**Kick-off: factory delivery robot**

A rental firm lends factories extra transport for busy months. It wants a delivery robot: a self-driving cart that carries goods on a flat deck and takes its orders on a touchscreen. Units change site every few weeks, work among people, and get leaned on and knocked. We will build 200 a year.

**Work**
- Carry 100 kg in a standard 600 x 400 mm crate, loaded by hand, on a deck no higher than 420 mm.
- Drive at 1 m/s for an 8-hour shift on dry indoor floors with steps up to 5 mm, and climb short ramps of 6 degrees.
- Turn on the spot in a 1,000 mm aisle.
- Stop within 1 m anywhere, and stay put on the ramp if power fails.
- If dead, be freed and pushed by hand for 20 minutes.

**People**
- Screen and stop button between 900 and 1,250 mm above the floor.
- Empty, it must not fall over or bend when someone pushes with 80 N at its top.
- No more than 65 kg empty, so that two people can get it up a van ramp.

**What it must fit**
- The firm's charging docks: two sprung contacts, 106 and 128 mm above the floor, 43.2 V at 5 A, and an infrared beacon at 186 mm. Robots always dock empty.
- The firm's bolt-on racks: four M6 screws on 350 x 417 mm.
- Depot spares: the stop button and main switch are keyed 22 mm operators to IEC 60947-5-1.
- Depot staff must be able to change the battery with hand tools, without disturbing other equipment.

**Us**

We are a sheet-metal and machining shop. No moulds or press tools will be made for this job, and final assembly is two fitters at a bench.

**Design reasoning**

## What the loads come to

I aim at 55 kg empty. I expect it to come nearer 58 kg, so I size drive and brakes for 158 kg laden.

- **Ramp:** 158 x 9.81 x sin 6° = 162 N, plus about 24 N of rolling drag.
- **Push at the top:** 80 N at 1.135 m is 91 N m about the floor.
- **Energy:** an assumed average of 120 W for 8 hours is 960 Wh.

## Six wheels in a 1,000 mm aisle

| Choice | Taken | Rejected, and why |
|---|---|---|
| Drive position | Two wheels near the middle, four corner casters: sweeps about 840 mm | Drive on the rear caster line: sweeps about 1,280 mm |
| Drive | Hub motors in 140 mm wheels | Geared motors: gears to maintain, and only 95 mm for each motor between arm and middle |
| Drive wheel springing | Soft coil plus a stiffer buffer | One spring set for the full load: 2 x 275 N would carry all or nearly all of the empty robot's 540 to 570 N and leave the casters almost nothing |
| Screen support | Mast at the front edge | Mast further back: cuts into the crate's 600 mm |
| Deck | 5 mm aluminium, 4 kg | Steel of equal stiffness, 3.5 mm: about 8 kg |
| Body | Welded sheet steel | Formed plastic: needs a mould |

The lidar looks out through a slot round the front, 140 to 190 mm high. No post may cross it, so the front posts stand 95 mm ahead of the middle, and the top rails run on 220 mm past them to carry the mast.

## Keeping the drive wheels pressed down

The frame stands on its casters. Each drive wheel has its own swing arm, pivoted 145 mm behind the axle, with 6 degrees or 15 mm of travel each way.

- **Empty:** the coil gives 11.7 N/mm x 16 mm = 187 N, which is 110 N at the wheel. The weight of arm and wheel brings that to about 145 N. The casters keep nearly half the robot's weight.
- **Laden:** the casters sink about 5.5 mm of their 6. Coil and buffer together add 24 N/mm x 5.5 = 132 N, so each wheel carries about 275 N.
- **Full bump:** 145 + 24 x 15 = 505 N. The tyre's middle is 72.5 mm outboard of the arm, so the pivot takes 37 N m. Two bushes centred 35 mm apart carry about 1,050 N each. Hard scrub on a laden wheel, 220 N sideways at the floor, tilts and twists the arm at once and brings that to about 1,300 N, or 7.2 MPa on 12 x 15 mm.

A rubber buffer on a bracket below the axle cap's nose stops the droop.

## Torque and brakes

| Per wheel | Needs | Has |
|---|---|---|
| Start on the level at 0.5 m/s² | (79 + 24) x 0.07 / 2 = 3.6 N m | 5 N m rated |
| Climb 6 degrees | (162 + 24) x 0.07 / 2 = 6.5 N m | 9 N m peak |
| Hold on 6 degrees | 162 x 0.07 / 2 = 5.7 N m | 10 N m brake |

The brakes are spring-applied, so a dead battery or a pressed stop button closes them. A separate 24 V, 0.3 Ah reserve battery releases them from a rear button. At 0.5 A that lasts about 36 minutes.

## A mast that people lean on

The mast is a 150 x 43.5 mm channel in 1.5 mm steel with returned lips. The 80 N push puts less than 20 MPa of bending into it. At the head's edge it also twists the open section with 80 x 0.1 = 8 N m, about 38 MPa of shear. A closed tube would be stiffer, but the loom, with its plugs already on, has to be laid in from behind; a screwed cover closes the channel. The 8 mm foot bolts to a closed 60 x 30 x 3 mm tube, which resists twist.

## Materials and processes at 200 a year

| Pieces | Material | Process | What it asks of the shape |
|---|---|---|---|
| Base plate, 4 mm | S355 | Laser, tap | Clinch nuts where M6 screws enter |
| Posts, rails, sills | S235 tube | Saw, drill, weld | Vent holes in closed tubes |
| Pivot cheeks | S235, 5 mm | Laser, weld | Each pair reamed in line after welding |
| Shell | DC01, 1.2 mm | Laser, roll, weld | 2.5 mm play to the frame, except at the rear face |
| Mast channel, neck, chin | DC01, 1.5 mm | Laser, bend, weld | Inside radius equal to thickness |
| Deck; tray | 5052-H32, 5 and 2 mm | Laser; tray also bent | Deck screws countersunk |
| Swing arms, axle caps | 6061-T6 | Mill from bar | Bush seats reamed in one pass |
| Pivot pins; bushes | 42CrMo4; phosphor bronze | Turn; pins hardened and ground | Bush finished in one chucking |
| Head housing and bezel | PA12 | Powder print, paint | Wide screw holes for uneven shrinkage |
| Dock contacts | Brass C360 | Mill, nickel-plate | Tapped from behind |
| Windows | Acrylic | Laser | Flat sheet |

Hub motors, casters, battery, lidar, cameras, computer, servo driver, screen and switches are bought. Nothing in the table needs a mould or press tool. Whether two fitters can assemble 200 a year is still to be timed.

## Wires that move, and wires that don't

Only the two motor leads flex. Each leaves the hollow axle's inner end, loops under the base plate and rises through a gland to the driver. The computer, servo driver, power board and controller sit on one tray that is tested on the bench. The mast loom has plugs at both ends. Charge current joins on the battery's side of the main switch, so a unit that is switched off still charges.

## Assembly and battery change

1. Weld and coat the frame, shell and mast.
2. Fit arms, casters and lidar from below.
3. Dress the shell on the bench and lower it over the frame.
4. Drop in the tray, then bolt on the top frame, mast and head.
5. Lower the battery in, strap it, plug it in last, and close the covers.

To change the battery, remove eight deck screws, six hatch screws and four strap screws, pull two plugs, open one cable tie and lift. The tray stays in place.

## Check against the brief

| Target | Verdict |
|---|---|
| 600 x 400 crate, deck under 420 mm | Met: 618 x 458 mm behind the mast, 375.5 mm high; 100 kg across the 395 mm between the rails puts 981 x 395 / 8 / 2,500 = 19 MPa into the deck, which yields at 130 or more |
| 1 m/s | Met: 820 degrees a second on a 70 mm radius |
| 8 hours | To be tested: 38.4 V x 25 Ah = 960 Wh, exactly the need, with no reserve for ageing; unless the measured draw leaves one, the battery must grow |
| 5 mm steps | To be tested: two laden front casters, at about 260 N each, need about 250 N from rest, and rolling drag adds some 15 N; the motors peak at 257 N, so from rest it needs a run-up, and the controller must back off for it |
| 6 degree ramp | To be tested: above rated torque, so short ramps only, and a grip of about 0.41 by estimate |
| 1,000 mm aisle | Met: about 840 mm |
| Stop within 1 m | To be tested: 0.53 m laden downhill, if the tyres grip at 0.52, plus the way run before the brakes close |
| Hold without power | Brakes met: 286 N against 162 N. Grip to be tested: about 0.33 on the ramp by estimate, and more at its foot |
| Push by hand, 20 minutes | Met: about 36 minutes from a full reserve battery |
| Controls at 900 to 1,250 mm | Met: glass from 995 mm, button top about 1,135 mm |
| 80 N at the top | Strength met: 20 MPa of bending and 38 of shear in the mast, whose DC01 yields at 140 or more; tipping missed: sideways the springs put about 220 N on the near drive wheel and 320 N on the near casters, which hold 220 x 0.1925 + 320 x 0.16 = 94 N m against 91 with the casters trailing, and by estimate the lean that the springs allow takes more than that margin; with the casters turned inward, 130 mm from the middle, they hold only 220 x 0.1925 + 320 x 0.13 = 84 N m; casters and drive wheels must stand wider, by a distance still to be worked out with that lean and the casters turned inward, at some cost in weight and sweep; a forward push, with the front casters trailing, is still to be worked out too |
| 65 kg | Met: 55 kg aimed at, about 58 kg expected |
| Docks, racks, 22 mm operators | Met: contacts at 106 and 128 mm, receiver at 186 mm, M6 threads on 350 x 417 mm, keyed 22.5 mm holes; docking holds only when empty, as the load sinks the 9 mm high contacts by 5.5 mm |
| Battery change | Met on a bare deck: hand tools only, and the tray stays in; a bolted-on rack must come off with the deck, which the firm has still to be asked about |

Weak spots that stay open:

- **Ramp crest:** the lower stop's studs are 19 mm above the floor. With the casters fully sunk and a 6 degree crest below them, under 1 mm may remain. This needs a trial before release; if the studs touch, they must be shortened.
- **Ramp foot:** the casters can take load off the drive wheels there. I estimate a needed grip of 0.56, still to be tested; if the tyres give less, the coils must press harder.
- **Rear edge:** a small 100 kg load on the very edge lies behind the rear casters and lifts the front ones. The brief's crate keeps its middle ahead of them wherever it stands whole on the deck, so the load plate on the mast's cover allows 100 kg only in a crate that is filled in place. Whether its customers can keep to that is a question for the rental firm.
- **Leaning:** 80 N rearward on the screen of an empty robot lifts the front casters about 2 mm, by estimate. A wider stance doesn't cure this: the rear casters must also stand further back, by a distance still to be worked out.
- **People:** missed. The lidar acts through the navigation computer, not through the stop circuit. It is not personnel protection by itself, so each site needs a risk assessment. A safety-rated scanner, larger and dearer, must replace it and open the stop circuit itself; cover for reversing has to be worked out.

## It can still tip, and can't yet guard people

The model that follows has no wider stance, no safety-rated scanner and no cover for reversing, and the verdicts on aisle and weight must be worked out again with them. The stance and the scanner hold up its release. So do the sum for a forward push, the tests still open above, the trial on the ramp crest among them, and the run-up, which is only software but needs the cover for reversing.

design.py (build123d, millimetres) builds the pieces and their assembly, and ends with product, the parts list, where each made piece names the folder of its shop programs. Its other words: bodies: what moves as one, the first standing still; joins: how the copies of a body hold; joints: a tree, each at 0 in the pose drawn; stops: copies that meet at the end of a range; rolls: how it runs on the floor; springs: their two ends; order: each copy with the way it comes from, and how far; show: about six seconds of the product at work; along: threaded on before the wire is fixed; bends: pressed aside as the other moves; carries: the load of its use; yearly: how many are made in a year; spec: the ratings, loads, sizes and flows of such a product; drives: what moves each axis; tools: tool points with their payload; harnesses: wires and cables with their ends, holds and runs, cut to length. Part 1 of 3:

FILE: design.py
"""Factory delivery robot for 100 kg: two hub motors on sprung swing arms, four casters, a fixed deck and a mast with a touchscreen.

The front looks toward -y, the robot's left is +x. The shell's panels share the robot's origin.
"""
from functools import cache
from math import atan, cos, degrees, radians, sin, sqrt, tan

from build123d import *


SIDES = (1, -1)  # left, right
PITCH = {3: 0.5, 4: 0.7, 5: 0.8, 6: 1, 8: 1.25}
CLEAR = {3: 3.4, 4: 4.5, 5: 5.5, 6: 6.6, 8: 9}
CLINCH = {3: (4.2, 6.3, 1.5), 4: (5.4, 7.9, 2), 6: (8.7, 11, 4)}  # hole, body, height
SUNK_HEAD = 2.24  # ISO 10642, in diameters
WASHER = (4.3, 9, 0.8)  # ISO 7089 M4
LEAD_IN = 0.5
UP = (Align.CENTER, Align.CENTER, Align.MIN)
DOWN = (Align.CENTER, Align.CENTER, Align.MAX)
CUT = Mode.SUBTRACT


def pair(x, *ys):
    """Points on both sides of the middle."""
    return [(s * x, y) for s in SIDES for y in ys]


def grid(wide, long, at=(0, 0)):
    """The four corners of a hole pattern."""
    return [(at[0] + a * wide / 2, at[1] + b * long / 2) for a in SIDES for b in SIDES]


# Shell
WIDTH, LENGTH, SKIN = 470, 704, 1.2
HALF, REAR_Y = WIDTH / 2, LENGTH / 2
SKIRT_Z, SLOT_Z0, SLOT_Z1, TOP_Z = 90, 140, 190, 368
NOSE_Y, NOSE_LEAN = -346, 5.5  # upper panel, at its top edge
BUMPER_Y, BUMPER_LEAN = -LENGTH / 2, -18  # bumper, at its lower edge
BOW_R, BOW_ANGLE, FRONT_R, REAR_R, SEAM_BACK = 1900, 6, 30, 35, 46
SLOT_END_Y, SLOT_CORNER_Y, SLOT_ANGLE, SLOT_R, SLOT_BLEND_R = -88, -106, 38, 300, 30
EDGE_D, EDGE_WALL, EDGE_BOW_R = 8, 1, 1770  # the tube that rounds the bumper's lower edge
RIM_OPENING = (430, 662, 9)  # wide, long, middle
SHELL_PLAY = 2.5  # the welded shell is located by its rear face, and may stray so far from the frame everywhere else
SHELL_BOSSES, BOSS_WASHER = pair(100, -305) + pair(218, -165), (4.3, 16, 1.2)
WINDOW, WINDOW_Z, WINDOW_RIM = (84, 23), 212, 2.5
LIGHT_Y0, LIGHT_Y1, LIGHT_Z, LIGHT_H = -68, 284, 167, 24
CHEVRON_PITCH, CHEVRON_GAP, CHEVRON_POINT = 42, 9, 10
LIGHT_Y, LIGHT_STUDS, LIGHT_BOX = (LIGHT_Y0 + LIGHT_Y1) / 2, 380, (392, 32, 9)
ACRYLIC, RETAINER_T = 3, 1

# Rear face, as (x, height)
APRON_W, APRON_Z = 202, 63
HATCH, HATCH_Z, HATCH_OPENING = (196, 88), 306, (180, 64)
HATCH_VENTS, HATCH_VENT_D, HATCH_VENT_PITCH, HATCH_VENT_Z = (44, 5), 2.5, 4, -22
HATCH_SCREWS = [(x, z) for x in (-92, 0, 92) for z in (-38, 38)]
CUP_AT, CUP_D, CUP_FLOOR_D, CUP_DEPTH = (-157, 300), 60, 44, 22
IR_WINDOW, IR_Z = (60, 40), 186
CONTACT, CONTACT_ZS, CONTACT_SCREW_X, CONTACT_CHAMFER = (85, 9, 10), (128, 106), 28, 1
SONAR_X, SONAR_Z, SONAR_D = 15.5, 79, 16
SERVICE_AT, SOCKET_AT, SOCKET, SOCKET_STUDS = (-76, 120), (76, 120), (9, 14), 28
DOCK_SCREW_Z, DOCK_T, DOCK_STUDS, MODULE_SCREW_X = 143, 8, pair(47, 80, 196), 31
REAR_SCREW_X, REAR_SCREW_ZS = 177, (97, 138)
STOP_HOLE, KEY_NOTCH, BUTTON_HOLE = 22.5, (3.2, 24.1), 19.5  # IEC 60947-5-1 panel hole and its notch (wide, over the hole); 19 mm push buttons

# Frame
TUBE, TUBE_WALL, RAIL_H, TUBE_R, VENT_D = 25, 1.5, 40, 3, 3.5
BASE_Z, BASE_T = 127, 4
FLOOR_Z = BASE_Z + BASE_T
POST_X, POST_YS, POST_CAP_T = 197.5, (-95, 150, 324), 8
DECK_Z = TOP_Z + SHELL_PLAY  # the deck bears on the frame, clear of a rim that welding warps
RAIL_Z, CROSS_Z = DECK_Z - RAIL_H, DECK_Z - TUBE
RIVET_NUT = {5: (7, 5, 12), 8: (11, 7, 17)}  # across, start of the thread, long
POST_L = RAIL_Z - POST_CAP_T - FLOOR_Z
RAIL_Y0, RAIL_Y1 = -315, POST_YS[-1] + TUBE / 2
CROSS_L, CROSS_YS = 2 * POST_X - TUBE, (-180, POST_YS[-1])  # the battery lifts out between them
SILL_X, SILL_Y0, SILL_L = 60, -245, 530
RIB, RIBS = (5, 180, 20), pair(205, -168, 237) + pair(152.5, 22)  # from the posts past the casters, and past the wheels
MAST_BAR, MAST_BAR_Y, FOOT_BOLTS = (60, 30, 3, 4.5), -241, (130, 36)  # a closed tube against the mast's twist: wide, high, wall, corner
DOCK_NOTCH, BASE_CORNER = (188, 296), [(160, -335), (HALF, -335), (HALF, -260)]

# Deck
DECK_T, DECK_INSET, DECK_NOTCH_Y = 5, 6, -272
DECK_SCREW_YS = (-295, -125, 85, 305)
RACK_HOLES = pair(175, -150, 267)  # M6 threads for a rack or load stops

# Casters
CASTER_X, CASTER_YS, CASTER_TRAIL = 160, (-230, 265), 30
CASTER_D, CASTER_W, CASTER_PLATE, CASTER_PLATE_T, CASTER_BOLTS = 100, 24, 78, 2.5, 60
CASTERS = pair(CASTER_X, *CASTER_YS)
CASTER_TRAVEL, CASTER_SPRING = 6, (32, 43, 16)  # the wave spring in the swivel head: bore, across, fitted

# Hub motors
TRACK, AXLE_Y, WHEEL_D, TYRE_W, DRUM_D = 385, 20, 140, 45, 120
AXLE_Z, AXLE_D, AXLE_FLATS = WHEEL_D / 2, 16, 13
MOTOR_BEARING, MOTOR_BEARING_ZS = (20, 42, 12), (-28, 18)  # 6004-2RS
MOTOR_RIM = (DRUM_D, 132, 2.5)

# Suspension: the frame stands on its four casters, and each drive wheel has a swing arm of its own with 15 of travel each way.
# A soft coil spring (4 N/mm at the wheel) holds the wheel down with 145 N, which leaves half the empty weight on the casters.
# Under 100 kg the casters give 5.5, and the cellular buffer over the axle (20 N/mm) brings the wheel's load to 275 N
ARM_X, ARM_W, ARM_H, ARM_REACH, ARM_TAIL, SWING = 120, 50, 30, 145, 15, 6
PIVOT_Y, PIVOT_Z, PIVOT_D = AXLE_Y + ARM_REACH, AXLE_Z - ARM_H / 2, 12  # far back and low, so that driving and braking change the wheel's load little
BUFFER_D, BUFFER_H = 32, 32
RAIL_BUFFER, BUFFER_Y, BUFFER_STUDS = (70, 20, 15), -58, pair(28, 0)
SPRING_REACH, SPRING_D, SPRING_WIRE, SPRING_COILS, SPRING_FREE = 85, 30, 3.5, 7, 75  # 11.7 N/mm
SPRING_POCKET, SEAT_FLANGE, SEAT_SPIGOT = (SPRING_D + 2, 5), (32, 3), (21, 11)  # each across and deep
SPRING_Y, SPRING_Z = PIVOT_Y - SPRING_REACH, AXLE_Z - SPRING_POCKET[1]
SPRING_L = BASE_Z - SEAT_FLANGE[1] - SPRING_Z
ARM_POCKET, ARM_POCKET_Y, ARM_POCKET_R = (34, 106, 20), -68, 8
BUSH_D, BUSH_L, BUSH_FLANGE, BUSH_PRESS = 16, 15, (22, 2), 0.05
CHEEK_T, CHEEK_GAP, PIN_PLAY = 5, ARM_W + 2 * BUSH_FLANGE[1] + 0.8, 0.07
BLOCK, CLAMP_BOLTS, CAP_H, CAP_THREAD, CLAMP_GAP = 48, (30, 30), 25, 18, 0.5
NOSE_L, NOSE_W, NOSE_R = 86, 20, 5  # the cap's nose, which lands on the rail buffer
ARM_L = ARM_REACH + BLOCK / 2
PIN_GRIP, PIN_HEAD_D, PIN_HEAD_H, PIN_TIP = CHEEK_GAP + 2 * CHEEK_T + 0.7, 16, 3, 4
PIN_GROOVE = (9, 1.2)  # DIN 6799 9
STOP_W, STOP_Y, STOP_Z, STOP_T, STOP_BOLTS = 84, -75, 28, 3, pair(22, -19)
WHEEL_NOTCH, GUARD_X, GUARD_W, GUARD_H, GUARD_BOLTS = (161, 124), 188, 62, 30, (36, 150)

# Lidar and depth cameras
LIDAR_Y, LIDAR_Z, LIDAR_D, LIDAR_H, LIDAR_BOLTS = -282, 95, 64, 92, (44, 44)
HANGER_T, HANGER_BOLTS = 2, (100, 40)
CAMERA, CAMERA_BOLTS = (90, 25, 25), pair(22.5, 0)
CAMERA_Y, BRACKET_T = -322, 1.5
LIDAR_GROMMET, GROMMET_HOLE, GLANDS, GLAND_D = (0, -195), 28, pair(20, 152), 20

# Battery and electronics: the battery stands behind the tray, open from above, with its plug behind the hatch
BATTERY, BATTERY_Y, PAD_T, STRAP_PAD_T = (260, 120, 180), 230, 8, 3
BATTERY_Z = FLOOR_Z + PAD_T  # clear of the casters' screws
STRAP_X, STRAP_BOLTS, STRAP_W, STRAP_T = 108, BATTERY[1] + 26, 20, 3
STRAP_H = PAD_T + BATTERY[2] + STRAP_PAD_T - 1  # it squeezes its foam pads by a third
BATTERY_STOP, BATTERY_PLAY, PAD_X = (25, 3, 30), 1, 104
STRAP_INSIDE, STRAP_L = BATTERY[1] + 4 * BATTERY_PLAY, STRAP_BOLTS + 14
TRAY_Z, TRAY_T, TRAY_W, TRAY_Y0, TRAY_Y1 = 268, 2, 360, -201, 235
TRAY_NOTCH, TRAY_LIP = (274, 132), 14  # the battery's notch: wide, front edge
TRAY_SCREW_X, TRAY_TOP = 168, TRAY_Z + TRAY_T
PCB_T, STANDOFF_H = 1.6, 10
POWER_BOARD, POWER_SCREWS, POWER_AT = (130, 100), [(x, y) for x in (-60, 0, 60) for y in (-45, 45)], (-90, -145)
DRIVE_PLUG, SWITCH_PLUG, PEG_D = (-17, 41), (-54.5, 29.5), 3  # Molex Mega-Fit 76829 headers, each on two pegs
PEGS = [(x + s * span / 2, y - 3) for (x, y), span in ((DRIVE_PLUG, 16), (SWITCH_PLUG, 12.3)) for s in SIDES]
CONTROL_BOARD, CONTROL_SCREWS, CONTROL_AT = (70, 100), grid(60, 90), (122, 40)
POWER_PINS = {  # each connector's nets, from pin 1
    "J1": ("GND", "PACK"), "J2": ("DRIVE", "DRIVE", "VBAT", "GND"), "J3": ("DOCK", "GND", "SOCKET", "GND"), "J4": ("+12V_PC", "GND"),
    "J5": ("+12V", "GND", "+12V", "STOP", "+5V", "ENABLE", "GO", "GND"), "J6": ("+12V", None, "GND"),
    "J7": ("+5V", "GND", "+5V", "GND", "BAT_SENSE", "CHARGE_SENSE", "ENABLE", "GO", "COIL_ON", "PRECHARGE_ON", "DRIVE_SENSE"),
    "J8": ("COIL", "COIL_LOW"), "J9": ("PACK", "VBAT"), "J10": ("RESERVE", "RELEASE", "STOP", "COIL"), "J11": ("RESERVE", "GND", "RELEASE", "GND")}
CONTROL_PINS = {
    "J1": POWER_PINS["J7"], "J2": ("CANH", "CANL", "GND", "ENABLE"), "J3": ("+5V", "GND", "IR", "+5V", "GND", "TRIG", "ECHO", "SERVICE", "GND", None),
    "J4": ("TX", "RX", "GND"), "J5": ("+5V", "LIGHT_L"), "J6": ("+5V", "LIGHT_R"), "J8": ("CANH", "CANL", "GND")}
COMPUTER, COMPUTER_BOLTS, COMPUTER_AT = (130, 100, 45), (144, 70), (80, -125)
DRIVER, DRIVER_BOLTS, DRIVER_AT = (126, 97, 31), (140, 60), (0, 45)
CONTACTOR, CONTACTOR_BOLTS, CONTACTOR_AT = (44, 40, 36), pair(29, 0), (-108, -28)
FUSE, FUSE_BOLTS, FUSE_AT = (76, 22, 14), pair(32, 0), (-120, 65)
FUSE_BODY, FUSE_CATCH = 48, (5, 7.5, 0.7)  # the groove for its cover: from, to, deep
RESERVE, RESERVE_BOLTS, RESERVE_AT = (46, 35, 62), pair(29, 0), (82, -54)
TERMINAL_X, TERMINAL_H, RING_T = 14, 9, 0.8

# Mast
MAST_W, MAST_D, MAST_T, MAST_Y, MAST_TOP = 150, 45, 1.5, -339, 945
MAST_L, CHANNEL_D, MAST_LIP, MAST_SCREW_X = MAST_TOP - TOP_Z, MAST_D - MAST_T, 25, 61
COLLAR_T, COLLAR_H = 3, 50
COVER_GAP, COVER_HOLE = 2.5, 5  # the cover clears the welded collar and neck at each end, and floats on its screws
COVER_SCREWS = pair(MAST_SCREW_X, 70, 230, 390, 550)  # as (x, height above the foot)
LOAD_PLATE, LOAD_PLATE_H = (100, 60, 1), 470  # its middle's height above the foot
FOOT_W, FOOT_T, FOOT_Y1, FOOT_SLOT = 210, 8, -206, (60, 24)
FOOT_SIDE = [(FOOT_W / 2, -10), (FOOT_W / 2, 76), (82, FOOT_Y1 - MAST_Y)]  # it narrows under the deck
FOOT_Z = TOP_Z - FOOT_T

# Head: x across, y up the face and z out of it, from the middle of the face
HEAD, HEAD_R, HEAD_BACK_R, HEAD_TILT, HEAD_Y, HEAD_Z = (200, 144, 48), 14, 4, 27, MAST_Y - 4, 1051
HEAD_WALL, HEAD_PAD, BEZEL_T, HEAD_NOTCH = 2, 3.2, 4, (118, -58)  # the pad lies under the buttons and the bezel's screws
HEAD_SEAT_T, HEAD_SCREWS = 4, pair(62, -48, -6)
HEAD_BACK_T, HEAD_RIB_X, HEAD_RIB = 5, 75, (4, 24)  # a thick back between two ribs, which stand over the neck's cheeks
HEAD_SLEEVE = (4.3, 7, HEAD_BACK_T)  # takes the screw's force past the nylon
HEAD_FLOOR = HEAD_BACK_T - HEAD[2]
CHIN_OUT, CHIN_H, NECK_H, CHIN_WINDOW = 33, 39, 90, (94, 23, 1.5)
GLASS, GLASS_Y, GLASS_R, TAPE_T = (186, 108, 1.5), -9, 6, 0.5
LCD, CLAMP_X = (165, 100, 7.5), 89
BUTTON_X, BUTTON_DEPTH, BUTTON_BODY = 54, 26, 26
HEAD_BOLTS, HEAD_JOINT = grid(175, 119), -10
HEAD_BOLT_HOLE = 3.8  # wide, as housing and bezel shrink differently
UI_BOARD, UI_AT, UI_BOLTS, UI_Z = (85, 56), (-28, 6), (77, 48), -36
SPEAKER_AT, SPEAKER_D = (56, 22), 36
EYE_BOSSES, EYE_BOSS_Z = pair(15, -51), -42
EYE_SLOT = 6  # the camera slides to its window in the welded chin

TILT = radians(HEAD_TILT)
FACE = Plane((0, HEAD_Y, HEAD_Z), (1, 0, 0), (0, -cos(TILT), sin(TILT)))
NECK = FACE.location.inverse() * Pos(0, MAST_Y, MAST_TOP)  # the mast's upper front edge, seen from the head
CHIN_RISE = CHIN_OUT * tan(TILT)
CHIN = (NECK * Pos(0, -CHIN_OUT / 2, CHIN_RISE / 2)).position  # middle of the chin's underside
REAR = Plane((0, REAR_Y - SKIN, 0), (1, 0, 0), (0, -1, 0))  # inside of the rear face, z inward
LEAN = Pos(0, NOSE_Y + (TOP_Z - WINDOW_Z) * tan(radians(NOSE_LEAN)), WINDOW_Z) * Rot(90 + NOSE_LEAN, 0, 0)  # camera window, z outward

# Sockets of the bought units: plug, middle of the mouth, way out
PLUGS = {"XT60": (16, 8.7, 8), "RJ45": (14, 13.4, 13), "USB-A": (16.4, 8.4, 12), "USB-C": (12.4, 6.9, 6.5),
         "Micro-Fit 2x5": (16.3, 7.3, 6), "MR30": (12.1, 5.9, 6), "JST VH 2": (8.3, 8.9, 7), "JST XH 2": (7.7, 6.1, 5),
         "JST XH 3": (10.2, 6.1, 5), "JST XH 4": (12.7, 6.1, 5), "JST PH 2": (6.2, 4.9, 4.5), "JST PH 3": (8.2, 4.9, 4.5)}
FORE, AFT, LEFT, RIGHT, ABOVE, BELOW = (0, -1, 0), (0, 1, 0), (1, 0, 0), (-1, 0, 0), (0, 0, 1), (0, 0, -1)
PORTS = {
    "Battery": {"out": ("XT60", (-60, BATTERY[1] / 2, 155), AFT), "data": ("JST PH 3", (80, -BATTERY[1] / 2, 160), FORE)},
    "Reserve battery": {"out": ("JST XH 2", (-RESERVE[0] / 2, 0, 40), RIGHT)},
    "Stop button": {"contacts": ("JST XH 4", (0, 0, -BUTTON_BODY), BELOW)},
    "Go button": {"contacts": ("JST XH 3", (0, 0, -BUTTON_BODY), BELOW)},
    "Computer": {"screen": ("RJ45", (-48, -COMPUTER[1] / 2, 18), FORE), "head camera": ("USB-A", (-24, -COMPUTER[1] / 2, 18), FORE),
                 "lidar": ("RJ45", (10, -COMPUTER[1] / 2, 18), FORE), "body camera": ("USB-A", (45, -COMPUTER[1] / 2, 18), FORE),
                 "supply": ("JST VH 2", (-45, COMPUTER[1] / 2, 18), AFT), "serial": ("JST XH 3", (45, COMPUTER[1] / 2, 18), AFT)},
    "Servo driver": {"supply": ("XT60", (-42, -DRIVER[1] / 2, 14), FORE), "bus": ("JST XH 4", (45, -DRIVER[1] / 2, 14), FORE),
                     "release": ("JST PH 2", (-5, -DRIVER[1] / 2, 20), FORE),
                     "left phases": ("MR30", (16, DRIVER[1] / 2, 16), AFT), "left encoder": ("Micro-Fit 2x5", (42, DRIVER[1] / 2, 16), AFT),
                     "right phases": ("MR30", (-16, DRIVER[1] / 2, 16), AFT), "right encoder": ("Micro-Fit 2x5", (-42, DRIVER[1] / 2, 16), AFT)},
    "Contactor": {"coil": ("JST XH 2", (0, -CONTACTOR[1] / 2, 16), FORE)},
    "Depth camera": {"usb": ("USB-C", (0, CAMERA[1] / 2, 13), AFT)},
    "Dock receiver": {"io": ("JST XH 3", (0, 0, 9), ABOVE)},
    "Ultrasonic sensor": {"io": ("JST XH 4", (0, 0, 9), ABOVE)},
    "Screen board": {"lan": ("RJ45", (-24, -UI_BOARD[1] / 2, 9.5), FORE), "supply": ("JST XH 2", (-4, -UI_BOARD[1] / 2, 6), FORE),
                     "screen": ("USB-C", (UI_BOARD[0] / 2, -10, 6.5), LEFT), "speaker": ("JST PH 2", (UI_BOARD[0] / 2, 10, 5.5), LEFT)},
    "Touchscreen": {"video": ("USB-C", (5, -36, -13.5), LEFT)},
}


def row_of(out):
    """The way along a socket's pins."""
    return AFT if out[0] else LEFT


# Features that several pieces share

def level(z, way=1):
    """A level plane; features cut from it go against `way`."""
    return Plane((0, 0, z), (1, 0, 0), (0, 0, way))


def block(xs, ys, zs, mode=Mode.ADD):
    with Locations((sum(xs) / 2, sum(ys) / 2, sum(zs) / 2)):
        Box(abs(xs[1] - xs[0]), abs(ys[1] - ys[0]), abs(zs[1] - zs[0]), mode=mode)


def rounds(points, d, z0, z1, mode=Mode.ADD, plane=Plane.XY):
    """Round bosses, or holes, between two heights over a plane."""
    with Locations(*[plane.location * Pos(x, y, min(z0, z1)) for x, y in points]):
        Cylinder(d / 2, abs(z1 - z0), align=UP, mode=mode)


def holes(points, d, z0, z1, plane=Plane.XY):
    rounds(points, d, z0, z1, CUT, plane)


def disc(d, z0, z1, mode=Mode.ADD):
    rounds([(0, 0)], d, z0, z1, mode)


def countersunk(points, d, top):
    with Locations(*[(x, y, top) for x, y in points]):
        CounterSinkHole(CLEAR[d] / 2, SUNK_HEAD * d / 2, counter_sink_angle=90)


def sockets(unit, shroud=0):
    """The mouths of the unit's sockets, each in a shroud of that wall if it stands on a board."""
    for plug, at, out in PORTS[unit].values():
        wide, high, deep = PLUGS[plug]
        with Locations(Plane(at, row_of(out), out).location):
            if shroud:
                Box(wide + 2 * shroud, high + 2 * shroud, deep + 2 * shroud, align=DOWN)
            Box(wide, high, 2, align=DOWN, mode=CUT)


def outline(points, plane=Plane.XY):
    """A face through corners (x, y) or (x, y, radius)."""
    with BuildSketch() as sketch:
        with BuildLine():
            Polyline([p[:2] for p in points], close=True)
        make_face()
        for p in points:
            if len(p) > 2:
                fillet(sketch.vertices().sort_by_distance((p[0], p[1], 0))[0], p[2])
    return plane * sketch.sketch


def prism(points, z0, z1, mode=Mode.ADD, plane=Plane.XY):
    extrude(outline(points, plane.offset(z0)), z1 - z0, dir=plane.z_dir, mode=mode)


def oblong(wide, long, r, z0, z1, at=((0, 0),), mode=Mode.ADD, plane=Plane.XY):
    """Rounded rectangles between two heights; with no r their ends are fully round."""
    with BuildSketch(plane.offset(z0)) as sketch:
        with Locations(*at):
            if r:
                RectangleRounded(wide, long, r)
            else:
                SlotOverall(max(wide, long), min(wide, long), rotation=90 * (long > wide))
    extrude(sketch.sketch, z1 - z0, dir=plane.z_dir, mode=mode)


def panel_key(at, z0, z1, mode=Mode.ADD, plane=Plane.XY):
    """The lug that keeps a 22 mm operator from turning, or the notch for it."""
    play = 0 if mode == CUT else 0.1
    reach = KEY_NOTCH[1] - STOP_HOLE / 2 - play
    with Locations(plane.location * Pos(at[0] + reach / 2, at[1], z0)):
        Box(reach, KEY_NOTCH[0] - 2 * play, z1 - z0, align=UP, mode=mode)


def hexagon(flats, z0, z1, mode=Mode.ADD, plane=Plane.XY):
    with BuildSketch(plane.offset(z0)) as sketch:
        RegularPolygon(flats / 2, 6, major_radius=False)
    extrude(sketch.sketch, z1 - z0, dir=plane.z_dir, mode=mode)


def turned(points, mode=Mode.ADD):
    """A profile of (radius, z) revolved about z."""
    revolve(outline(points, Plane.XZ), Axis.Z, mode=mode)


def bent(points, t, radii=None):
    """The section of a bent sheet: the metal lies left of the points; inside radii are t unless given."""
    line = [Vector(*p) for p in points]
    ways = [(b - a).normalized() for a, b in zip(line, line[1:])]
    lefts = [Vector(-w.Y, w.X) for w in ways]
    near, far = [points[0]], [tuple(line[0] + lefts[0] * t)[:2]]
    for k, r in enumerate(radii or [t] * (len(points) - 2)):
        turns_left = ways[k].cross(ways[k + 1]).Z > 0
        mitre = line[k + 1] + (lefts[k] + lefts[k + 1]) * (t / (1 + lefts[k].dot(lefts[k + 1])))
        near.append((*points[k + 1], r + t * turns_left))
        far.append((mitre.X, mitre.Y, r + t * (not turns_left)))
    return [*near, points[-1], tuple(line[-1] + lefts[-1] * t)[:2], *far[::-1]]


def hat(inside, high, overall, t):
    """A top-hat section that stands on its two feet, `high` clear inside."""
    return bent([(-overall / 2, 0), (-inside / 2, 0), (-inside / 2, high), (inside / 2, high), (inside / 2, 0), (overall / 2, 0)], t)


def bow(nose_y, half=HALF, radius=BOW_R, angle=BOW_ANGLE):
    """Right corner, apex and left corner of the tangents to the bowed front."""
    apex = nose_y - radius * (1 / cos(radians(angle)) - 1)
    corner = apex + half * tan(radians(angle))
    return (-half, corner), (0, apex), (half, corner)


def plan(nose_y, inset=0, lean=0, end_y=None):
    """The body's outline at one height; end_y cuts it off square behind."""
    squash = cos(radians(lean))
    half, radius, corner_r = HALF - inset, BOW_R * squash - inset, FRONT_R / sqrt(squash) - inset
    right, apex, left = bow(nose_y + inset, half, radius, degrees(atan(tan(radians(BOW_ANGLE)) / squash)))
    rear = [(s * half, REAR_Y - inset, REAR_R - inset) if end_y is None else (s * half, end_y) for s in SIDES]
    return [(*right, corner_r), (*apex, radius), (*left, corner_r), *rear]


def nose_at(z):
    return NOSE_Y + (TOP_Z - z) * tan(radians(NOSE_LEAN))


def bumper_at(z):
    return BUMPER_Y + (SKIRT_Z - z) * tan(radians(BUMPER_LEAN))


def leaning_skin(y0, lean, z0, z1):
    """The outer faces of a bowed panel that leans, between two heights; y0 is its nose at z0."""
    plane = Plane(Pos(0, y0, z0) * Rot(lean, 0, 0))
    with BuildPart() as body:
        prism(plan(0, end_y=SEAM_BACK), -SEAM_BACK, z1 - z0 + SEAM_BACK, plane=plane)
        block((-WIDTH, WIDTH), (-LENGTH, 0), (z0, z1), Mode.INTERSECT)
    return Shell([f for f in body.faces() if abs(f.normal_at().Z) < 0.9 and f.normal_at().Y < 0.5])


SLOT_WALL = bent([(-HALF, SLOT_END_Y), (-HALF, SLOT_CORNER_Y), (0, SLOT_CORNER_Y - HALF * tan(radians(SLOT_ANGLE))), (HALF, SLOT_CORNER_Y), (HALF, SLOT_END_Y)],
                 SKIN, [SLOT_BLEND_R, SLOT_R, SLOT_BLEND_R])
SLOT_INSIDE = SLOT_WALL[5:]
SLOT_NOSE_Y = SLOT_INSIDE[2][1] + SLOT_R * (1 / cos(radians(SLOT_ANGLE)) - 1)


# Shell: one weldment of rolled sheet, its seams ground flush

@cache
def make_shell_wrap():
    """Both sides and the rear face."""
    upper, lower = SEAM_BACK / cos(radians(NOSE_LEAN)), SEAM_BACK / cos(radians(BUMPER_LEAN))
    floor, roof, top = SLOT_Z0 - SKIN, SLOT_Z1 + SKIN, TOP_Z - SKIN
    with BuildPart() as part:
        prism(bent([(HALF, BUMPER_Y), (HALF, REAR_Y), (-HALF, REAR_Y), (-HALF, BUMPER_Y)], SKIN, [REAR_R - SKIN] * 2), SKIRT_Z, top)
        prism([(-APRON_W / 2, SKIRT_Z), (-APRON_W / 2, APRON_Z, 3), (APRON_W / 2, APRON_Z, 3), (APRON_W / 2, SKIRT_Z)], -SKIN, 0, plane=REAR)
        # front edges and the lidar slot
        prism([(-LENGTH, SKIRT_Z), (bumper_at(SKIRT_Z) + lower, SKIRT_Z), (bumper_at(floor) + lower, floor), (SLOT_END_Y, floor),
               (SLOT_END_Y, roof), (nose_at(roof) + upper, roof), (nose_at(top) + upper, top), (-LENGTH, top)], -HALF, HALF, CUT, Plane.YZ)
        # two chevrons and the long bar of each light
        for k in range(3):
            y0 = LIGHT_Y0 + k * CHEVRON_PITCH
            y1 = y0 + CHEVRON_PITCH - CHEVRON_GAP if k < 2 else LIGHT_Y1 - CHEVRON_POINT
            low, high = LIGHT_Z - LIGHT_H / 2, LIGHT_Z + LIGHT_H / 2
            prism([(y0, LIGHT_Z), (y0 + CHEVRON_POINT, low), (y1 + CHEVRON_POINT, low), (y1, LIGHT_Z),
                   (y1 + CHEVRON_POINT, high), (y0 + CHEVRON_POINT, high)], -HALF, HALF, CUT, Plane.YZ)
        # openings of the rear face
        oblong(*HATCH_OPENING, 5, -SKIN, 0, [(0, HATCH_Z)], CUT, REAR)
        oblong(IR_WINDOW[0] + 0.6, IR_WINDOW[1] + 0.6, 1, -SKIN, 0, [(0, IR_Z)], CUT, REAR)
        oblong(CONTACT[0] + 6, CONTACT[1] + 6, None, -SKIN, 0, [(0, z) for z in CONTACT_ZS], CUT, REAR)
        oblong(SOCKET[0] + 0.6, SOCKET[1] + 0.6, 1, -SKIN, 0, [SOCKET_AT], CUT, REAR)
        holes([(x, HATCH_Z + z) for x, z in HATCH_SCREWS], CLINCH[3][0], -SKIN, 0, REAR)
        holes([CUP_AT], CUP_D, -SKIN, 0, REAR)
        holes(pair(SONAR_X, SONAR_Z), SONAR_D + 1, -SKIN, 0, REAR)
        holes([SERVICE_AT], BUTTON_HOLE, -SKIN, 0, REAR)
        holes([(0, DOCK_SCREW_Z)], CLEAR[3], -SKIN, 0, REAR)
        holes(pair(REAR_SCREW_X, *REAR_SCREW_ZS), CLEAR[4], -SKIN, 0, REAR)
    return part.part


@cache
def make_front_panel():
    roof, top = SLOT_Z1 + SKIN, TOP_Z - SKIN * (1 + sin(radians(NOSE_LEAN)))
    skin = leaning_skin(nose_at(roof), NOSE_LEAN, roof, top)
    with BuildPart() as part:
        add(Solid.thicken(skin, -SKIN))
        oblong(WINDOW[0] + 2 * WINDOW_RIM + 0.6, WINDOW[1] + 2 * WINDOW_RIM + 0.6, None, -5, 5, mode=CUT, plane=Plane(LEAN))
    return part.part


@cache
def make_bumper():
    skin = leaning_skin(bumper_at(SKIRT_Z + EDGE_D), BUMPER_LEAN, SKIRT_Z + EDGE_D, SLOT_Z0 - SKIN)
    with BuildPart() as part:
        add(Solid.thicken(skin, -SKIN))
    return part.part


EDGE_Z, EDGE_END_Y = SKIRT_Z + EDGE_D / 2, BUMPER_Y + SEAM_BACK / cos(radians(BUMPER_LEAN))


def edge_path():
    """The middle line of the bumper's edge, from right to left."""
    right, apex, *rest = plan(bumper_at(EDGE_Z), EDGE_D / 2, BUMPER_LEAN, EDGE_END_Y)
    rim = outline([right, (*apex[:2], EDGE_BOW_R), *rest])
    return rim.edges().sort_by(Axis.Y)[:-1].sort_by(Axis.X)


@cache
def make_bumper_edge():
    """A bent tube, flush with the bumper's face: what meets an ankle is round."""
    path = Wire(edge_path())
    with BuildPart() as part:
        with BuildSketch(Plane(path @ 0, z_dir=path % 0)):
            Circle(EDGE_D / 2)
            Circle(EDGE_D / 2 - EDGE_WALL, mode=CUT)
        sweep(path=path)
    return part.part


@cache
def make_slot_floor():
    with BuildPart() as part:
        prism(plan(bumper_at(SLOT_Z0 - SKIN), lean=BUMPER_LEAN, end_y=SLOT_END_Y), 0, SKIN)
        prism(SLOT_INSIDE, 0, SKIN, CUT)
        holes([(0, LIDAR_Y)], LIDAR_D + 2 * SHELL_PLAY, 0, SKIN)
    return part.part


@cache
def make_slot_roof():
    with BuildPart() as part:
        prism(plan(nose_at(SLOT_Z1 + SKIN), lean=NOSE_LEAN, end_y=SLOT_END_Y), 0, SKIN)
        prism(SLOT_INSIDE, 0, SKIN, CUT)
    return part.part


@cache
def make_slot_wall():
    with BuildPart() as part:
        prism(SLOT_WALL, 0, SLOT_Z1 - SLOT_Z0)
    return part.part


@cache
def make_top_rim():
    wide, long, middle = RIM_OPENING
    with BuildPart() as part:
        prism(plan(nose_at(TOP_Z - SKIN), lean=NOSE_LEAN), 0, SKIN)
        oblong(wide, long, 10, 0, SKIN, [(0, middle)], CUT)
        block((-FOOT_W / 2 - SHELL_PLAY, FOOT_W / 2 + SHELL_PLAY), (BUMPER_Y, 0), (0, SKIN), CUT)
    return part.part


SHELL_BOSS_D, SHELL_BOSS_H = 16, SLOT_Z0 - SKIN - FLOOR_Z


@cache
def make_shell_boss():
    with BuildPart() as part:
        disc(SHELL_BOSS_D, 0, SHELL_BOSS_H)
        chamfer(part.edges().sort_by(Axis.Z)[-1], LEAD_IN)
        disc(4, 0, SHELL_BOSS_H, CUT)
    return part.part


CUP_INSIDE, CUP_R = [(CUP_D / 2, 0), (CUP_FLOOR_D / 2, CUP_DEPTH), (STOP_HOLE / 2, CUP_DEPTH)], 4


@cache
def make_switch_cup():
    with BuildPart() as part:
        turned(bent(CUP_INSIDE[::-1], SKIN, [CUP_R]))
        panel_key((0, 0), CUP_DEPTH, CUP_DEPTH + SKIN, CUT)
    return part.part


@cache
def make_hatch():
    with BuildPart() as part:
        oblong(*HATCH, 4, 0, SKIN)
        holes(HATCH_SCREWS, CLEAR[3], 0, SKIN)
        with Locations((0, HATCH_VENT_Z)):  # the band of vent holes
            with GridLocations(HATCH_VENT_PITCH, HATCH_VENT_PITCH, *HATCH_VENTS):
                Hole(HATCH_VENT_D / 2)
    return part.part


@cache
def make_diffuser():
    with BuildPart() as part:
        oblong(*LIGHT_BOX[:2], 2, 0, ACRYLIC)
        holes(pair(LIGHT_STUDS / 2, 0), 6.2, 0, ACRYLIC)
    return part.part


@cache
def make_light_retainer():
    long, wide, deep = LIGHT_BOX
    with BuildPart() as part:
        prism(hat(LIGHT_Y1 - LIGHT_Y0 + 10, deep - RETAINER_T, long, RETAINER_T), -wide / 2, wide / 2, plane=Plane.XZ)
        holes(pair(LIGHT_STUDS / 2, 0), 4, 0, RETAINER_T)
    return part.part


@cache
def make_window_bezel():
    """Its rim fills the panel's opening; its flange follows the panel's bow inside."""
    wide, high = WINDOW
    with BuildPart() as part:
        oblong(wide + 18, high + 12, None, -7, 0)
        with Locations((0, 0, -BOW_R)):
            Cylinder(BOW_R - SKIN - 0.05, 2 * high, rotation=(90, 0, 0), mode=Mode.INTERSECT)
        oblong(wide + 2 * WINDOW_RIM, high + 2 * WINDOW_RIM, None, -5, 0.5)
        oblong(wide + 0.4, high + 0.4, None, -ACRYLIC, 1, mode=CUT)
        oblong(wide - 4, high - 4, None, -7, 0, mode=CUT)
    return part.part


@cache
def make_body_window():
    with BuildPart() as part:
        oblong(*WINDOW, None, 0, ACRYLIC)
    return part.part


@cache
def make_camera_bracket():
    high = WINDOW_Z - SLOT_Z1 - SKIN
    with BuildPart() as part:
        prism(bent([(0, high + 10), (0, 0), (28, 0)], BRACKET_T), -32, 32, plane=Plane.YZ)
        holes([(x, high) for x, _ in CAMERA_BOLTS], CLEAR[3], -BRACKET_T, 0, Plane.XZ)
    return part.part


@cache
def make_dock_block():
    """Insulates the charging contacts and carries the dock's sensors"""
    long, wide, thick = CONTACT
    bars = [(0, z) for z in CONTACT_ZS]
    with BuildPart() as part:
        oblong(110, 146, 6, 0, DOCK_T, [(0, 139)])
        oblong(long + 5, wide + 5, None, -2, 0, bars)
        oblong(long + 0.5, wide + 0.5, None, -2, thick / 2, bars, CUT)
        holes(pair(CONTACT_SCREW_X, *CONTACT_ZS), SPACER[1] + 0.5, 0, DOCK_T)
        oblong(IR_WINDOW[0] + 0.6, IR_WINDOW[1] + 0.6, 1, 0, ACRYLIC - SKIN, [(0, IR_Z)], CUT)
        oblong(50, 28, 3, 0, DOCK_T, [(0, IR_Z)], CUT)
        holes(pair(SONAR_X, SONAR_Z), SONAR_D + 0.6, 0, DOCK_T)
        holes(DOCK_STUDS, 4, 0, DOCK_T)
        holes(DOCK_STUDS, 6.2, 0, 1.5)
        holes([(0, DOCK_SCREW_Z), *pair(MODULE_SCREW_X, IR_Z, SONAR_Z)], 4, 0, DOCK_T)
    return part.part


CONTACT_THREAD = 7.3
SPACER = (4.2, 6, DOCK_T - CONTACT[2] / 2)  # takes the terminal screw's force and current past the plastic


@cache
def make_dock_contact():
    long, wide, thick = CONTACT
    with BuildPart() as part:
        oblong(long, wide, None, -thick, 0)
        chamfer(part.edges().group_by(Axis.Z)[0], CONTACT_CHAMFER)
        holes(pair(CONTACT_SCREW_X, 0), 4, -CONTACT_THREAD, 0)
        holes(pair(CONTACT_SCREW_X, 0), 4 - PITCH[4], -CONTACT_THREAD - 2 * PITCH[4], 0)
    return part.part


@cache
def make_dock_window():
    with BuildPart() as part:
        oblong(*IR_WINDOW, 1, 0, ACRYLIC)
    return part.part


# Frame

def box_tube(long, wide=TUBE, high=TUBE, wall=TUBE_WALL, r=TUBE_R):
    oblong(wide, high, r, 0, long)
    oblong(wide - 2 * wall, high - 2 * wall, r - wall, 0, long, mode=CUT)


def rivet_nut_holes(d, points, face_y, wall):
    """Through the +y wall of a tube; points are (x, z)."""
    with Locations(*[Plane((x, face_y, z), LEFT, AFT).location for x, z in points]):
        CounterSinkHole(RIVET_NUT[d][0] / 2, RIVET_NUT[d][0] / 2 + LEAD_IN, 2 * wall, 90)


CASTER_SCREWS = [p for at in CASTERS for p in grid(CASTER_BOLTS, CASTER_BOLTS, at)]
STOP_SCREWS = [(s * ARM_X + x, STOP_Y + y) for s in SIDES for x, y in STOP_BOLTS]
BASE_NUTS = CASTER_SCREWS + STOP_SCREWS + pair(ARM_X, AXLE_Y, SPRING_Y)
GUARD_SCREWS = [p for s in SIDES for p in grid(*GUARD_BOLTS, (s * GUARD_X, AXLE_Y))]
HANGER_SCREWS = grid(*HANGER_BOLTS, (0, LIDAR_Y))
STRAP_SCREWS = grid(2 * STRAP_X, STRAP_BOLTS, (0, BATTERY_Y))


@cache
def make_base_plate():
    with BuildPart() as part:
        prism(plan(bumper_at(SLOT_Z0), SKIN + BASE_T), 0, BASE_T)
        # room for wheels, bumper edge, lidar and dock block
        oblong(2 * (HALF - WHEEL_NOTCH[0]), WHEEL_NOTCH[1], 8, 0, BASE_T, pair(HALF, AXLE_Y), CUT)
        for s in SIDES:
            prism([(s * x, y) for x, y in BASE_CORNER], 0, BASE_T, CUT)
        oblong(LIDAR_D + 4, LIDAR_D + 4, 4, 0, BASE_T, [(0, LIDAR_Y)], CUT)
        oblong(DOCK_NOTCH[0], 2 * (REAR_Y - DOCK_NOTCH[1]), 8, 0, BASE_T, [(0, REAR_Y)], CUT)
        holes([LIDAR_GROMMET], GROMMET_HOLE, 0, BASE_T)
        holes(SHELL_BOSSES, 4 + 2 * SHELL_PLAY, 0, BASE_T)
        holes(BASE_NUTS, CLINCH[6][0], 0, BASE_T)
        # tapped holes
        holes(GLANDS, GLAND_D, 0, BASE_T)
        holes(GUARD_SCREWS + HANGER_SCREWS + STRAP_SCREWS, 4, 0, BASE_T)
    return part.part


@cache
def make_sill():
    with BuildPart() as part:
        box_tube(SILL_L)
    return part.part


@cache
def make_rib():
    with BuildPart() as part:
        Box(*RIB, align=DOWN)
    return part.part


@cache
def make_post():
    with BuildPart() as part:
        box_tube(POST_L)
        holes([(0, POST_L / 2)], VENT_D, 0, TUBE, Plane.XZ)
    return part.part


@cache
def make_post_cap():
    with BuildPart() as part:
        oblong(TUBE, TUBE, TUBE_R, 0, POST_CAP_T)
        disc(8, 0, POST_CAP_T, CUT)
    return part.part


@cache
def make_tray_tab():
    root = POST_X - TUBE / 2 - TRAY_SCREW_X
    with BuildPart() as part:
        prism([(root, -9), (root, 9), (-9, 9, 4), (-9, -9, 4)], 0, BASE_T)
        disc(4, 0, BASE_T, CUT)
    return part.part


@cache
def make_shell_tab():
    span = REAR_SCREW_ZS[1] - REAR_SCREW_ZS[0]
    with BuildPart() as part:
        oblong(30, span + 13, 3, 0, BASE_T, [(0, span / 2)])
        holes([(0, 0), (0, span)], 4, 0, BASE_T)
    return part.part


@cache
def make_pivot_cheek():
    high = BASE_Z - PIVOT_Z
    with BuildPart() as part:
        prism([(-40, high), (-12, -14, 11), (14, -14, 11), (14, high)], 0, CHEEK_T)
        disc(PIVOT_D, 0, CHEEK_T, CUT)
    return part.part


RAIL_HOLE, RAIL_ACCESS = 10, 15


@cache
def make_top_rail():
    """Along z from its rear end; +y is its upper side."""
    with BuildPart() as part:
        box_tube(RAIL_Y1 - RAIL_Y0, high=RAIL_H)
        holes([(0, RAIL_Y1 - y) for y in POST_YS], RAIL_HOLE, 0, RAIL_H, Plane.XZ)
        holes([(0, RAIL_Y1 - y) for y in POST_YS], RAIL_ACCESS, -RAIL_H, 0, Plane.XZ)
        rivet_nut_holes(5, [(0, RAIL_Y1 - y) for y in DECK_SCREW_YS], RAIL_H / 2, TUBE_WALL)
    return part.part


@cache
def make_cross_member():
    with BuildPart() as part:
        box_tube(CROSS_L)
        holes([(0, CROSS_L / 2)], VENT_D, 0, TUBE, Plane.XZ)
    return part.part


BAR_NUTS = grid(*FOOT_BOLTS[::-1], (0, CROSS_L / 2))


@cache
def make_mast_bar():
    """Along z; +y is its upper side."""
    with BuildPart() as part:
        box_tube(CROSS_L, *MAST_BAR)
        rivet_nut_holes(8, BAR_NUTS, MAST_BAR[1] / 2, MAST_BAR[2])
    return part.part


@cache
def make_deck():
    with BuildPart() as part:
        prism(plan(NOSE_Y, DECK_INSET), 0, DECK_T)
        oblong(FOOT_W + 2, 2 * (DECK_NOTCH_Y - BUMPER_Y), 5, 0, DECK_T, [(0, BUMPER_Y)], CUT)
        countersunk(pair(POST_X, *DECK_SCREW_YS), 5, DECK_T)
        holes(RACK_HOLES, CLINCH[6][0], 0, DECK_T)
    return part.part


# Suspension

AXLE_SLOT_W, ARM_GROOVE, CAP_GROOVE = AXLE_D + 0.1, AXLE_FLATS / 2, AXLE_FLATS / 2 - CLAMP_GAP
CLAMP_HOLES = grid(*CLAMP_BOLTS, (0, -ARM_REACH))
CAP_NOSE = [(-ARM_W / 2, -BLOCK / 2), (-NOSE_W / 2, -NOSE_L, NOSE_R), (NOSE_W / 2, -NOSE_L, NOSE_R), (ARM_W / 2, -BLOCK / 2)]


@cache
def make_swing_arm():
    """About its pivot; the motor's axle lies in its groove, and the spring stands in its drained pocket."""
    across, top = (-ARM_W / 2, ARM_W / 2), ARM_H / 2
    with BuildPart() as part:
        block(across, (-ARM_L, ARM_TAIL), (-top, top))
        holes([(0, 0)], BUSH_D, *across, Plane.YZ)
        chamfer(part.edges().filter_by(GeomType.CIRCLE), LEAD_IN)
        block(across, (-ARM_REACH - AXLE_SLOT_W / 2, -ARM_REACH + AXLE_SLOT_W / 2), (top - ARM_GROOVE, top), CUT)
        oblong(*ARM_POCKET[:2], ARM_POCKET_R, -top, ARM_POCKET[2] - top, [(0, ARM_POCKET_Y)], CUT)
        holes([(0, -SPRING_REACH)], SPRING_POCKET[0], top - SPRING_POCKET[1], top)
        holes([*CLAMP_HOLES, (0, -SPRING_REACH)], CLEAR[6], -top, top)
    return part.part


@cache
def make_axle_cap():
    """Clamps the axle's flats on the arm, and bears on the buffer above it."""
    with BuildPart() as part:
        prism([*CAP_NOSE, *pair(ARM_W / 2, BLOCK / 2)], 0, CAP_H)
        Box(ARM_W, AXLE_SLOT_W, CAP_GROOVE, align=UP, mode=CUT)
        holes(grid(*CLAMP_BOLTS), 6 - PITCH[6], 0, CAP_H)
        holes(grid(*CLAMP_BOLTS), 6, 0, CAP_THREAD)
    return part.part


@cache
def make_wheel_spring():
    with BuildPart() as part:
        disc(SPRING_D, 0, SPRING_L)
        disc(SPRING_D - 2 * SPRING_WIRE, 0, SPRING_L, CUT)
    return part.part


SEAT_PROFILE = [(SEAT_SPIGOT[0] / 2 - 1, SEAT_SPIGOT[1]), (SEAT_SPIGOT[0] / 2, SEAT_SPIGOT[1] - 3), (SEAT_SPIGOT[0] / 2, SEAT_FLANGE[1]),
                (SEAT_FLANGE[0] / 2, SEAT_FLANGE[1]), (SEAT_FLANGE[0] / 2, 0)]


@cache
def make_spring_seat():
    """Centres the spring under the base plate; z runs downward."""
    with BuildPart() as part:
        turned([(CLEAR[6] / 2, SEAT_SPIGOT[1]), *SEAT_PROFILE, (CLEAR[6] / 2, 0)])
    return part.part


BUSH_R = (BUSH_D + BUSH_PRESS) / 2
BUSH_PROFILE = [(BUSH_R - 0.4, -BUSH_L), (BUSH_R, 1 - BUSH_L), (BUSH_R, 0), (BUSH_FLANGE[0] / 2, 0), (BUSH_FLANGE[0] / 2, BUSH_FLANGE[1])]


@cache
def make_pivot_bush():
    with BuildPart() as part:
        turned([(PIVOT_D / 2, -BUSH_L), *BUSH_PROFILE, (PIVOT_D / 2, BUSH_FLANGE[1])])
    return part.part


PIN_R, PIN_END = (PIVOT_D - PIN_PLAY) / 2, -PIN_GRIP - PIN_TIP
PIN_PROFILE = [(PIN_R - 0.8, PIN_END), (PIN_R, PIN_END + 0.8), (PIN_R, 0), (PIN_HEAD_D / 2, 0), (PIN_HEAD_D / 2, PIN_HEAD_H)]


@cache
def make_pivot_pin():
    groove_d, groove_w = PIN_GROOVE
    with BuildPart() as part:
        turned([(0, PIN_END), *PIN_PROFILE, (0, PIN_HEAD_H)])
        disc(PIVOT_D, -PIN_GRIP - groove_w, -PIN_GRIP, CUT)
        disc(groove_d, -PIN_GRIP - groove_w, -PIN_GRIP)
    return part.part


@cache
def make_stop_bracket():
    high = BASE_Z - STOP_Z
    with BuildPart() as part:
        prism(bent([(-31, high - STOP_T), (0, high - STOP_T), (0, 0), (32, 0)], STOP_T), -STOP_W / 2, STOP_W / 2, plane=Plane.YZ)
        holes(STOP_BOLTS, CLEAR[6], high - STOP_T, high)
        holes(shifted(BUFFER_STUDS, (0, BUFFER_Y - STOP_Y)), CLEAR[6], 0, STOP_T)
    return part.part

@cache
def make_wheel_guard():
    t, inside, edge = BRACKET_T, WHEEL_NOTCH[1] + 2, -GUARD_W / 2
    with BuildPart() as part:
        prism(hat(inside, GUARD_H, GUARD_BOLTS[1] + 16, t), edge, -edge, plane=Plane.YZ)
        prism(bent([(edge - 3, 1), (edge - 3, GUARD_H), (edge, GUARD_H)], t), 4 - inside / 2, inside / 2 - 4, plane=Plane.XZ)
        holes(grid(*GUARD_BOLTS), 4.8, 0, t)
    return part.part


# Lidar, battery and electronics

@cache
def make_lidar_hanger():
    """Hangs under the base plate; z runs downward."""
    drop = BASE_Z - LIDAR_Z
    with BuildPart() as part:
        prism(hat(LIDAR_D + 8, drop, HANGER_BOLTS[0] + 16, HANGER_T), -30, 30, plane=Plane.XZ)
        holes(grid(*HANGER_BOLTS), 4.8, 0, HANGER_T)
        holes(grid(*LIDAR_BOLTS), CLEAR[3], drop, drop + HANGER_T)
    return part.part


@cache
def make_battery_stop():
    leg, t, long = BATTERY_STOP
    with BuildPart() as part:
        prism([(0, 0), (leg, 0), (leg, t), (t, t), (t, leg), (0, leg)], -long / 2, long / 2, plane=Plane.YZ)
    return part.part


@cache
def make_battery_pad():
    with BuildPart() as part:
        oblong(30, BATTERY[1] - 10, 3, 0, PAD_T)
    return part.part


@cache
def make_battery_strap():
    with BuildPart() as part:
        prism(hat(STRAP_INSIDE, STRAP_H, STRAP_L, STRAP_T), -STRAP_W / 2, STRAP_W / 2, plane=Plane.XZ)
        holes(pair(STRAP_BOLTS / 2, 0), CLEAR[4], 0, STRAP_T)
    return part.part


@cache
def make_strap_pad():
    with BuildPart() as part:
        oblong(40, STRAP_W, 2, -STRAP_PAD_T, 0)
    return part.part


def shifted(points, at):
    return [(at[0] + x, at[1] + y) for x, y in points]


BOARD_POSTS = shifted(POWER_SCREWS, POWER_AT) + shifted(CONTROL_SCREWS, CONTROL_AT)
UNIT_SCREWS = (grid(*COMPUTER_BOLTS, COMPUTER_AT) + grid(*DRIVER_BOLTS, DRIVER_AT) + shifted(CONTACTOR_BOLTS, CONTACTOR_AT)
               + shifted(FUSE_BOLTS, FUSE_AT) + shifted(RESERVE_BOLTS, RESERVE_AT))
UNIT_FLANGE = 3


@cache
def make_electronics_tray():
    """Its sides are folded up and its ends down; two wings lead the harnesses past the battery."""
    half, notch, rear, bend = TRAY_W / 2 + TRAY_T, TRAY_NOTCH[0] / 2, TRAY_NOTCH[1], TRAY_T + 1
    with BuildPart() as part:
        prism(bent([(-half, TRAY_LIP), (-half, 0), (half, 0), (half, TRAY_LIP)], TRAY_T), -TRAY_Y1, -TRAY_Y0, plane=Plane.XZ)
        block((-notch, notch), (rear, TRAY_Y1), (0, TRAY_T), CUT)
        prism(bent([(TRAY_Y0 - bend, -TRAY_LIP), (TRAY_Y0 - bend, 0), (TRAY_Y0, 0)], TRAY_T), -TRAY_SCREW_X, TRAY_SCREW_X, plane=Plane.YZ)
        prism(bent([(rear, 0), (rear + bend, 0), (rear + bend, -TRAY_LIP)], TRAY_T), bend - notch, notch - bend, plane=Plane.YZ)
        holes(pair(TRAY_SCREW_X, *POST_YS[:2]), 5.5, 0, TRAY_T)
        holes(BOARD_POSTS, CLINCH[3][0], 0, TRAY_T)
        holes(UNIT_SCREWS, CLINCH[4][0], 0, TRAY_T)
    return part.part


@cache
def make_power_board():
    with BuildPart() as part:
        Box(*POWER_BOARD, PCB_T, align=UP)
        holes(POWER_SCREWS, 3.2, 0, PCB_T)
        holes(PEGS, PEG_D, 0, PCB_T)
    return part.part


@cache
def make_controller_board():
    with BuildPart() as part:
        Box(*CONTROL_BOARD, PCB_T, align=UP)
        holes(CONTROL_SCREWS, 3.2, 0, PCB_T)
    return part.part


# Mast: its pieces start from the middle of its lower front edge

@cache
def make_mast_foot():
    with BuildPart() as part:
        prism(plan(nose_at(FOOT_Z) - MAST_Y, SKIN + SHELL_PLAY, end_y=FOOT_Y1 - MAST_Y), -FOOT_T, 0)
        prism(FOOT_SIDE + [(-x, y) for x, y in FOOT_SIDE[::-1]], -FOOT_T, 0, Mode.INTERSECT)
        oblong(*FOOT_SLOT, None, -FOOT_T, 0, [(0, CHANNEL_D / 2)], CUT)
        countersunk(grid(*FOOT_BOLTS, (0, MAST_BAR_Y - MAST_Y)), 8, 0)
    return part.part


@cache
def make_mast_collar():
    half = MAST_W / 2 + 0.3
    with BuildPart() as part:
        prism(bent([(-half, 2), (-half, CHANNEL_D), (half, CHANNEL_D), (half, 2)], COLLAR_T), 0, COLLAR_H)
    return part.part


@cache
def make_mast_channel():
    half, lip = MAST_W / 2, MAST_W / 2 - MAST_LIP
    with BuildPart() as part:
        prism(bent([(-lip, CHANNEL_D), (-half, CHANNEL_D), (-half, 0), (half, 0), (half, CHANNEL_D), (lip, CHANNEL_D)], MAST_T), 0, MAST_L)
        holes(COVER_SCREWS, CLINCH[4][0], -CHANNEL_D, MAST_T - CHANNEL_D, Plane.XZ)
    return part.part


@cache
def make_mast_cover():
    with BuildPart() as part:
        oblong(MAST_W - 4 * MAST_T, MAST_L - COLLAR_H - 2 * COVER_GAP, 1, 0, MAST_T, [(0, (MAST_L + COLLAR_H) / 2)])
        holes(COVER_SCREWS, COVER_HOLE, 0, MAST_T)
    return part.part


@cache
def make_load_plate():
    """Engraved: 100 kg only in a 600 x 400 crate that stands whole on the deck and is filled there."""
    with BuildPart() as part:
        oblong(*LOAD_PLATE[:2], 3, 0, LOAD_PLATE[2])
    return part.part


@cache
def make_neck():
    """Its cheeks carry the mast's sides on, round the chin and up behind the head."""
    half, rim, deep = MAST_W / 2, -HEAD[1] / 2 - 0.3, HEAD[2]
    cradle = [(rim, deep), (rim, -deep, HEAD_BACK_R), (-rim, -deep), (-rim, deep)]
    with BuildPart() as part:
        prism(bent([(half, -CHIN_OUT), (half, MAST_D), (-half, MAST_D), (-half, -CHIN_OUT)], MAST_T), 0, NECK_H)
        prism([(0, 0), (-CHIN_OUT, CHIN_RISE), (-CHIN_OUT, 0)], -half, half, CUT, Plane.YZ)
        prism(cradle, -half, half, CUT, Plane(NECK.inverse() * Plane.YZ.location))
    return part.part


@cache
def make_chin():
    half = MAST_W / 2 - MAST_T
    with BuildPart() as part:
        prism(bent([(-CHIN_OUT, CHIN_H), (-CHIN_OUT, CHIN_RISE), (0, 0)], MAST_T), -half, half, plane=Plane.YZ)
        oblong(*CHIN_WINDOW[:2], 5, 0, MAST_T, mode=CUT, plane=Plane(NECK.inverse() * CHIN_PLANE.location))
    return part.part


@cache
def make_head_seat():
    half = MAST_W / 2 - MAST_T
    with BuildPart() as part:
        block((-half, half), (HEAD_NOTCH[1] + 1, 1), (0, HEAD_SEAT_T))
        oblong(84, 30, 6, 0, HEAD_SEAT_T, [(0, -28)], CUT)
        holes(HEAD_SCREWS, 4, 0, HEAD_SEAT_T)
    return part.part


# Head

CHIN_PLANE = Plane(CHIN, (1, 0, 0), (0, 1, 0))  # z into the head
BUTTON_PLANE = Plane((0, HEAD[1] / 2, -BUTTON_DEPTH), LEFT, AFT)  # z out of the head's top
UI_POSTS = grid(*UI_BOLTS, UI_AT)


@cache
def make_head_housing():
    """The tub behind the screen."""
    wide, high, deep = HEAD
    back, notch, inside, crest = HEAD_WALL - deep, HEAD_NOTCH[0] / 2, high / 2 - 1, HEAD_RIB[1] - deep
    with BuildPart() as part:
        oblong(wide, high, HEAD_R, -deep, -BEZEL_T)
        fillet(part.edges().group_by(Axis.Z)[0], HEAD_BACK_R)
        offset(amount=-HEAD_WALL, openings=part.faces().sort_by(Axis.Z)[-1])
        # thick back and ribs, which lead a push on the head to its seat
        block((-HEAD_RIB_X, HEAD_RIB_X), (-inside, inside), (back, HEAD_FLOOR))
        for s in SIDES:
            block((s * HEAD_RIB_X, s * (HEAD_RIB_X + HEAD_RIB[0])), (-inside, inside), (back, crest))
        # pad that takes the blow on the buttons, and their holes
        block((HEAD_R - wide / 2, wide / 2 - HEAD_R), (high / 2 - HEAD_PAD, high / 2 - 1), (back, -BEZEL_T - 2.5))
        for s, d in zip(SIDES, (BUTTON_HOLE, STOP_HOLE)):
            holes([(s * BUTTON_X, 0)], d, -HEAD_PAD, 0, BUTTON_PLANE)
        panel_key((-BUTTON_X, 0), -HEAD_PAD, 0, CUT, BUTTON_PLANE)
        # notch for camera and cables, posts for the bezel, bosses for board and camera, speaker grille
        block((-notch, notch), (-high, HEAD_NOTCH[1]), (-deep, 0), CUT)
        holes(HEAD_SCREWS, HEAD_SLEEVE[1] + 0.4, -deep, HEAD_FLOOR)
        rounds(HEAD_BOLTS, 10.5, back, HEAD_JOINT)
        holes(HEAD_BOLTS, HEAD_BOLT_HOLE, -deep, HEAD_JOINT)
        holes(HEAD_BOLTS, 6.5, -deep, HEAD_JOINT - HEAD_PAD)
        rounds(UI_POSTS, 8, back, UI_Z)
        holes(UI_POSTS, 4, HEAD_FLOOR, UI_Z)
        rounds(EYE_BOSSES, 8, back, EYE_BOSS_Z)
        holes(EYE_BOSSES, 4, -deep, EYE_BOSS_Z)
        rounds([SPEAKER_AT], SPEAKER_D + 3.6, HEAD_FLOOR, HEAD_FLOOR + 2)
        holes([SPEAKER_AT], SPEAKER_D + 0.6, HEAD_FLOOR, HEAD_FLOOR + 2)
        oblong(20, 2, None, -deep, HEAD_FLOOR, shifted([(0, 4.5 * k) for k in range(-2, 3)], SPEAKER_AT), CUT)
    return part.part


LCD_BACK = -GLASS[2] - LCD[2]
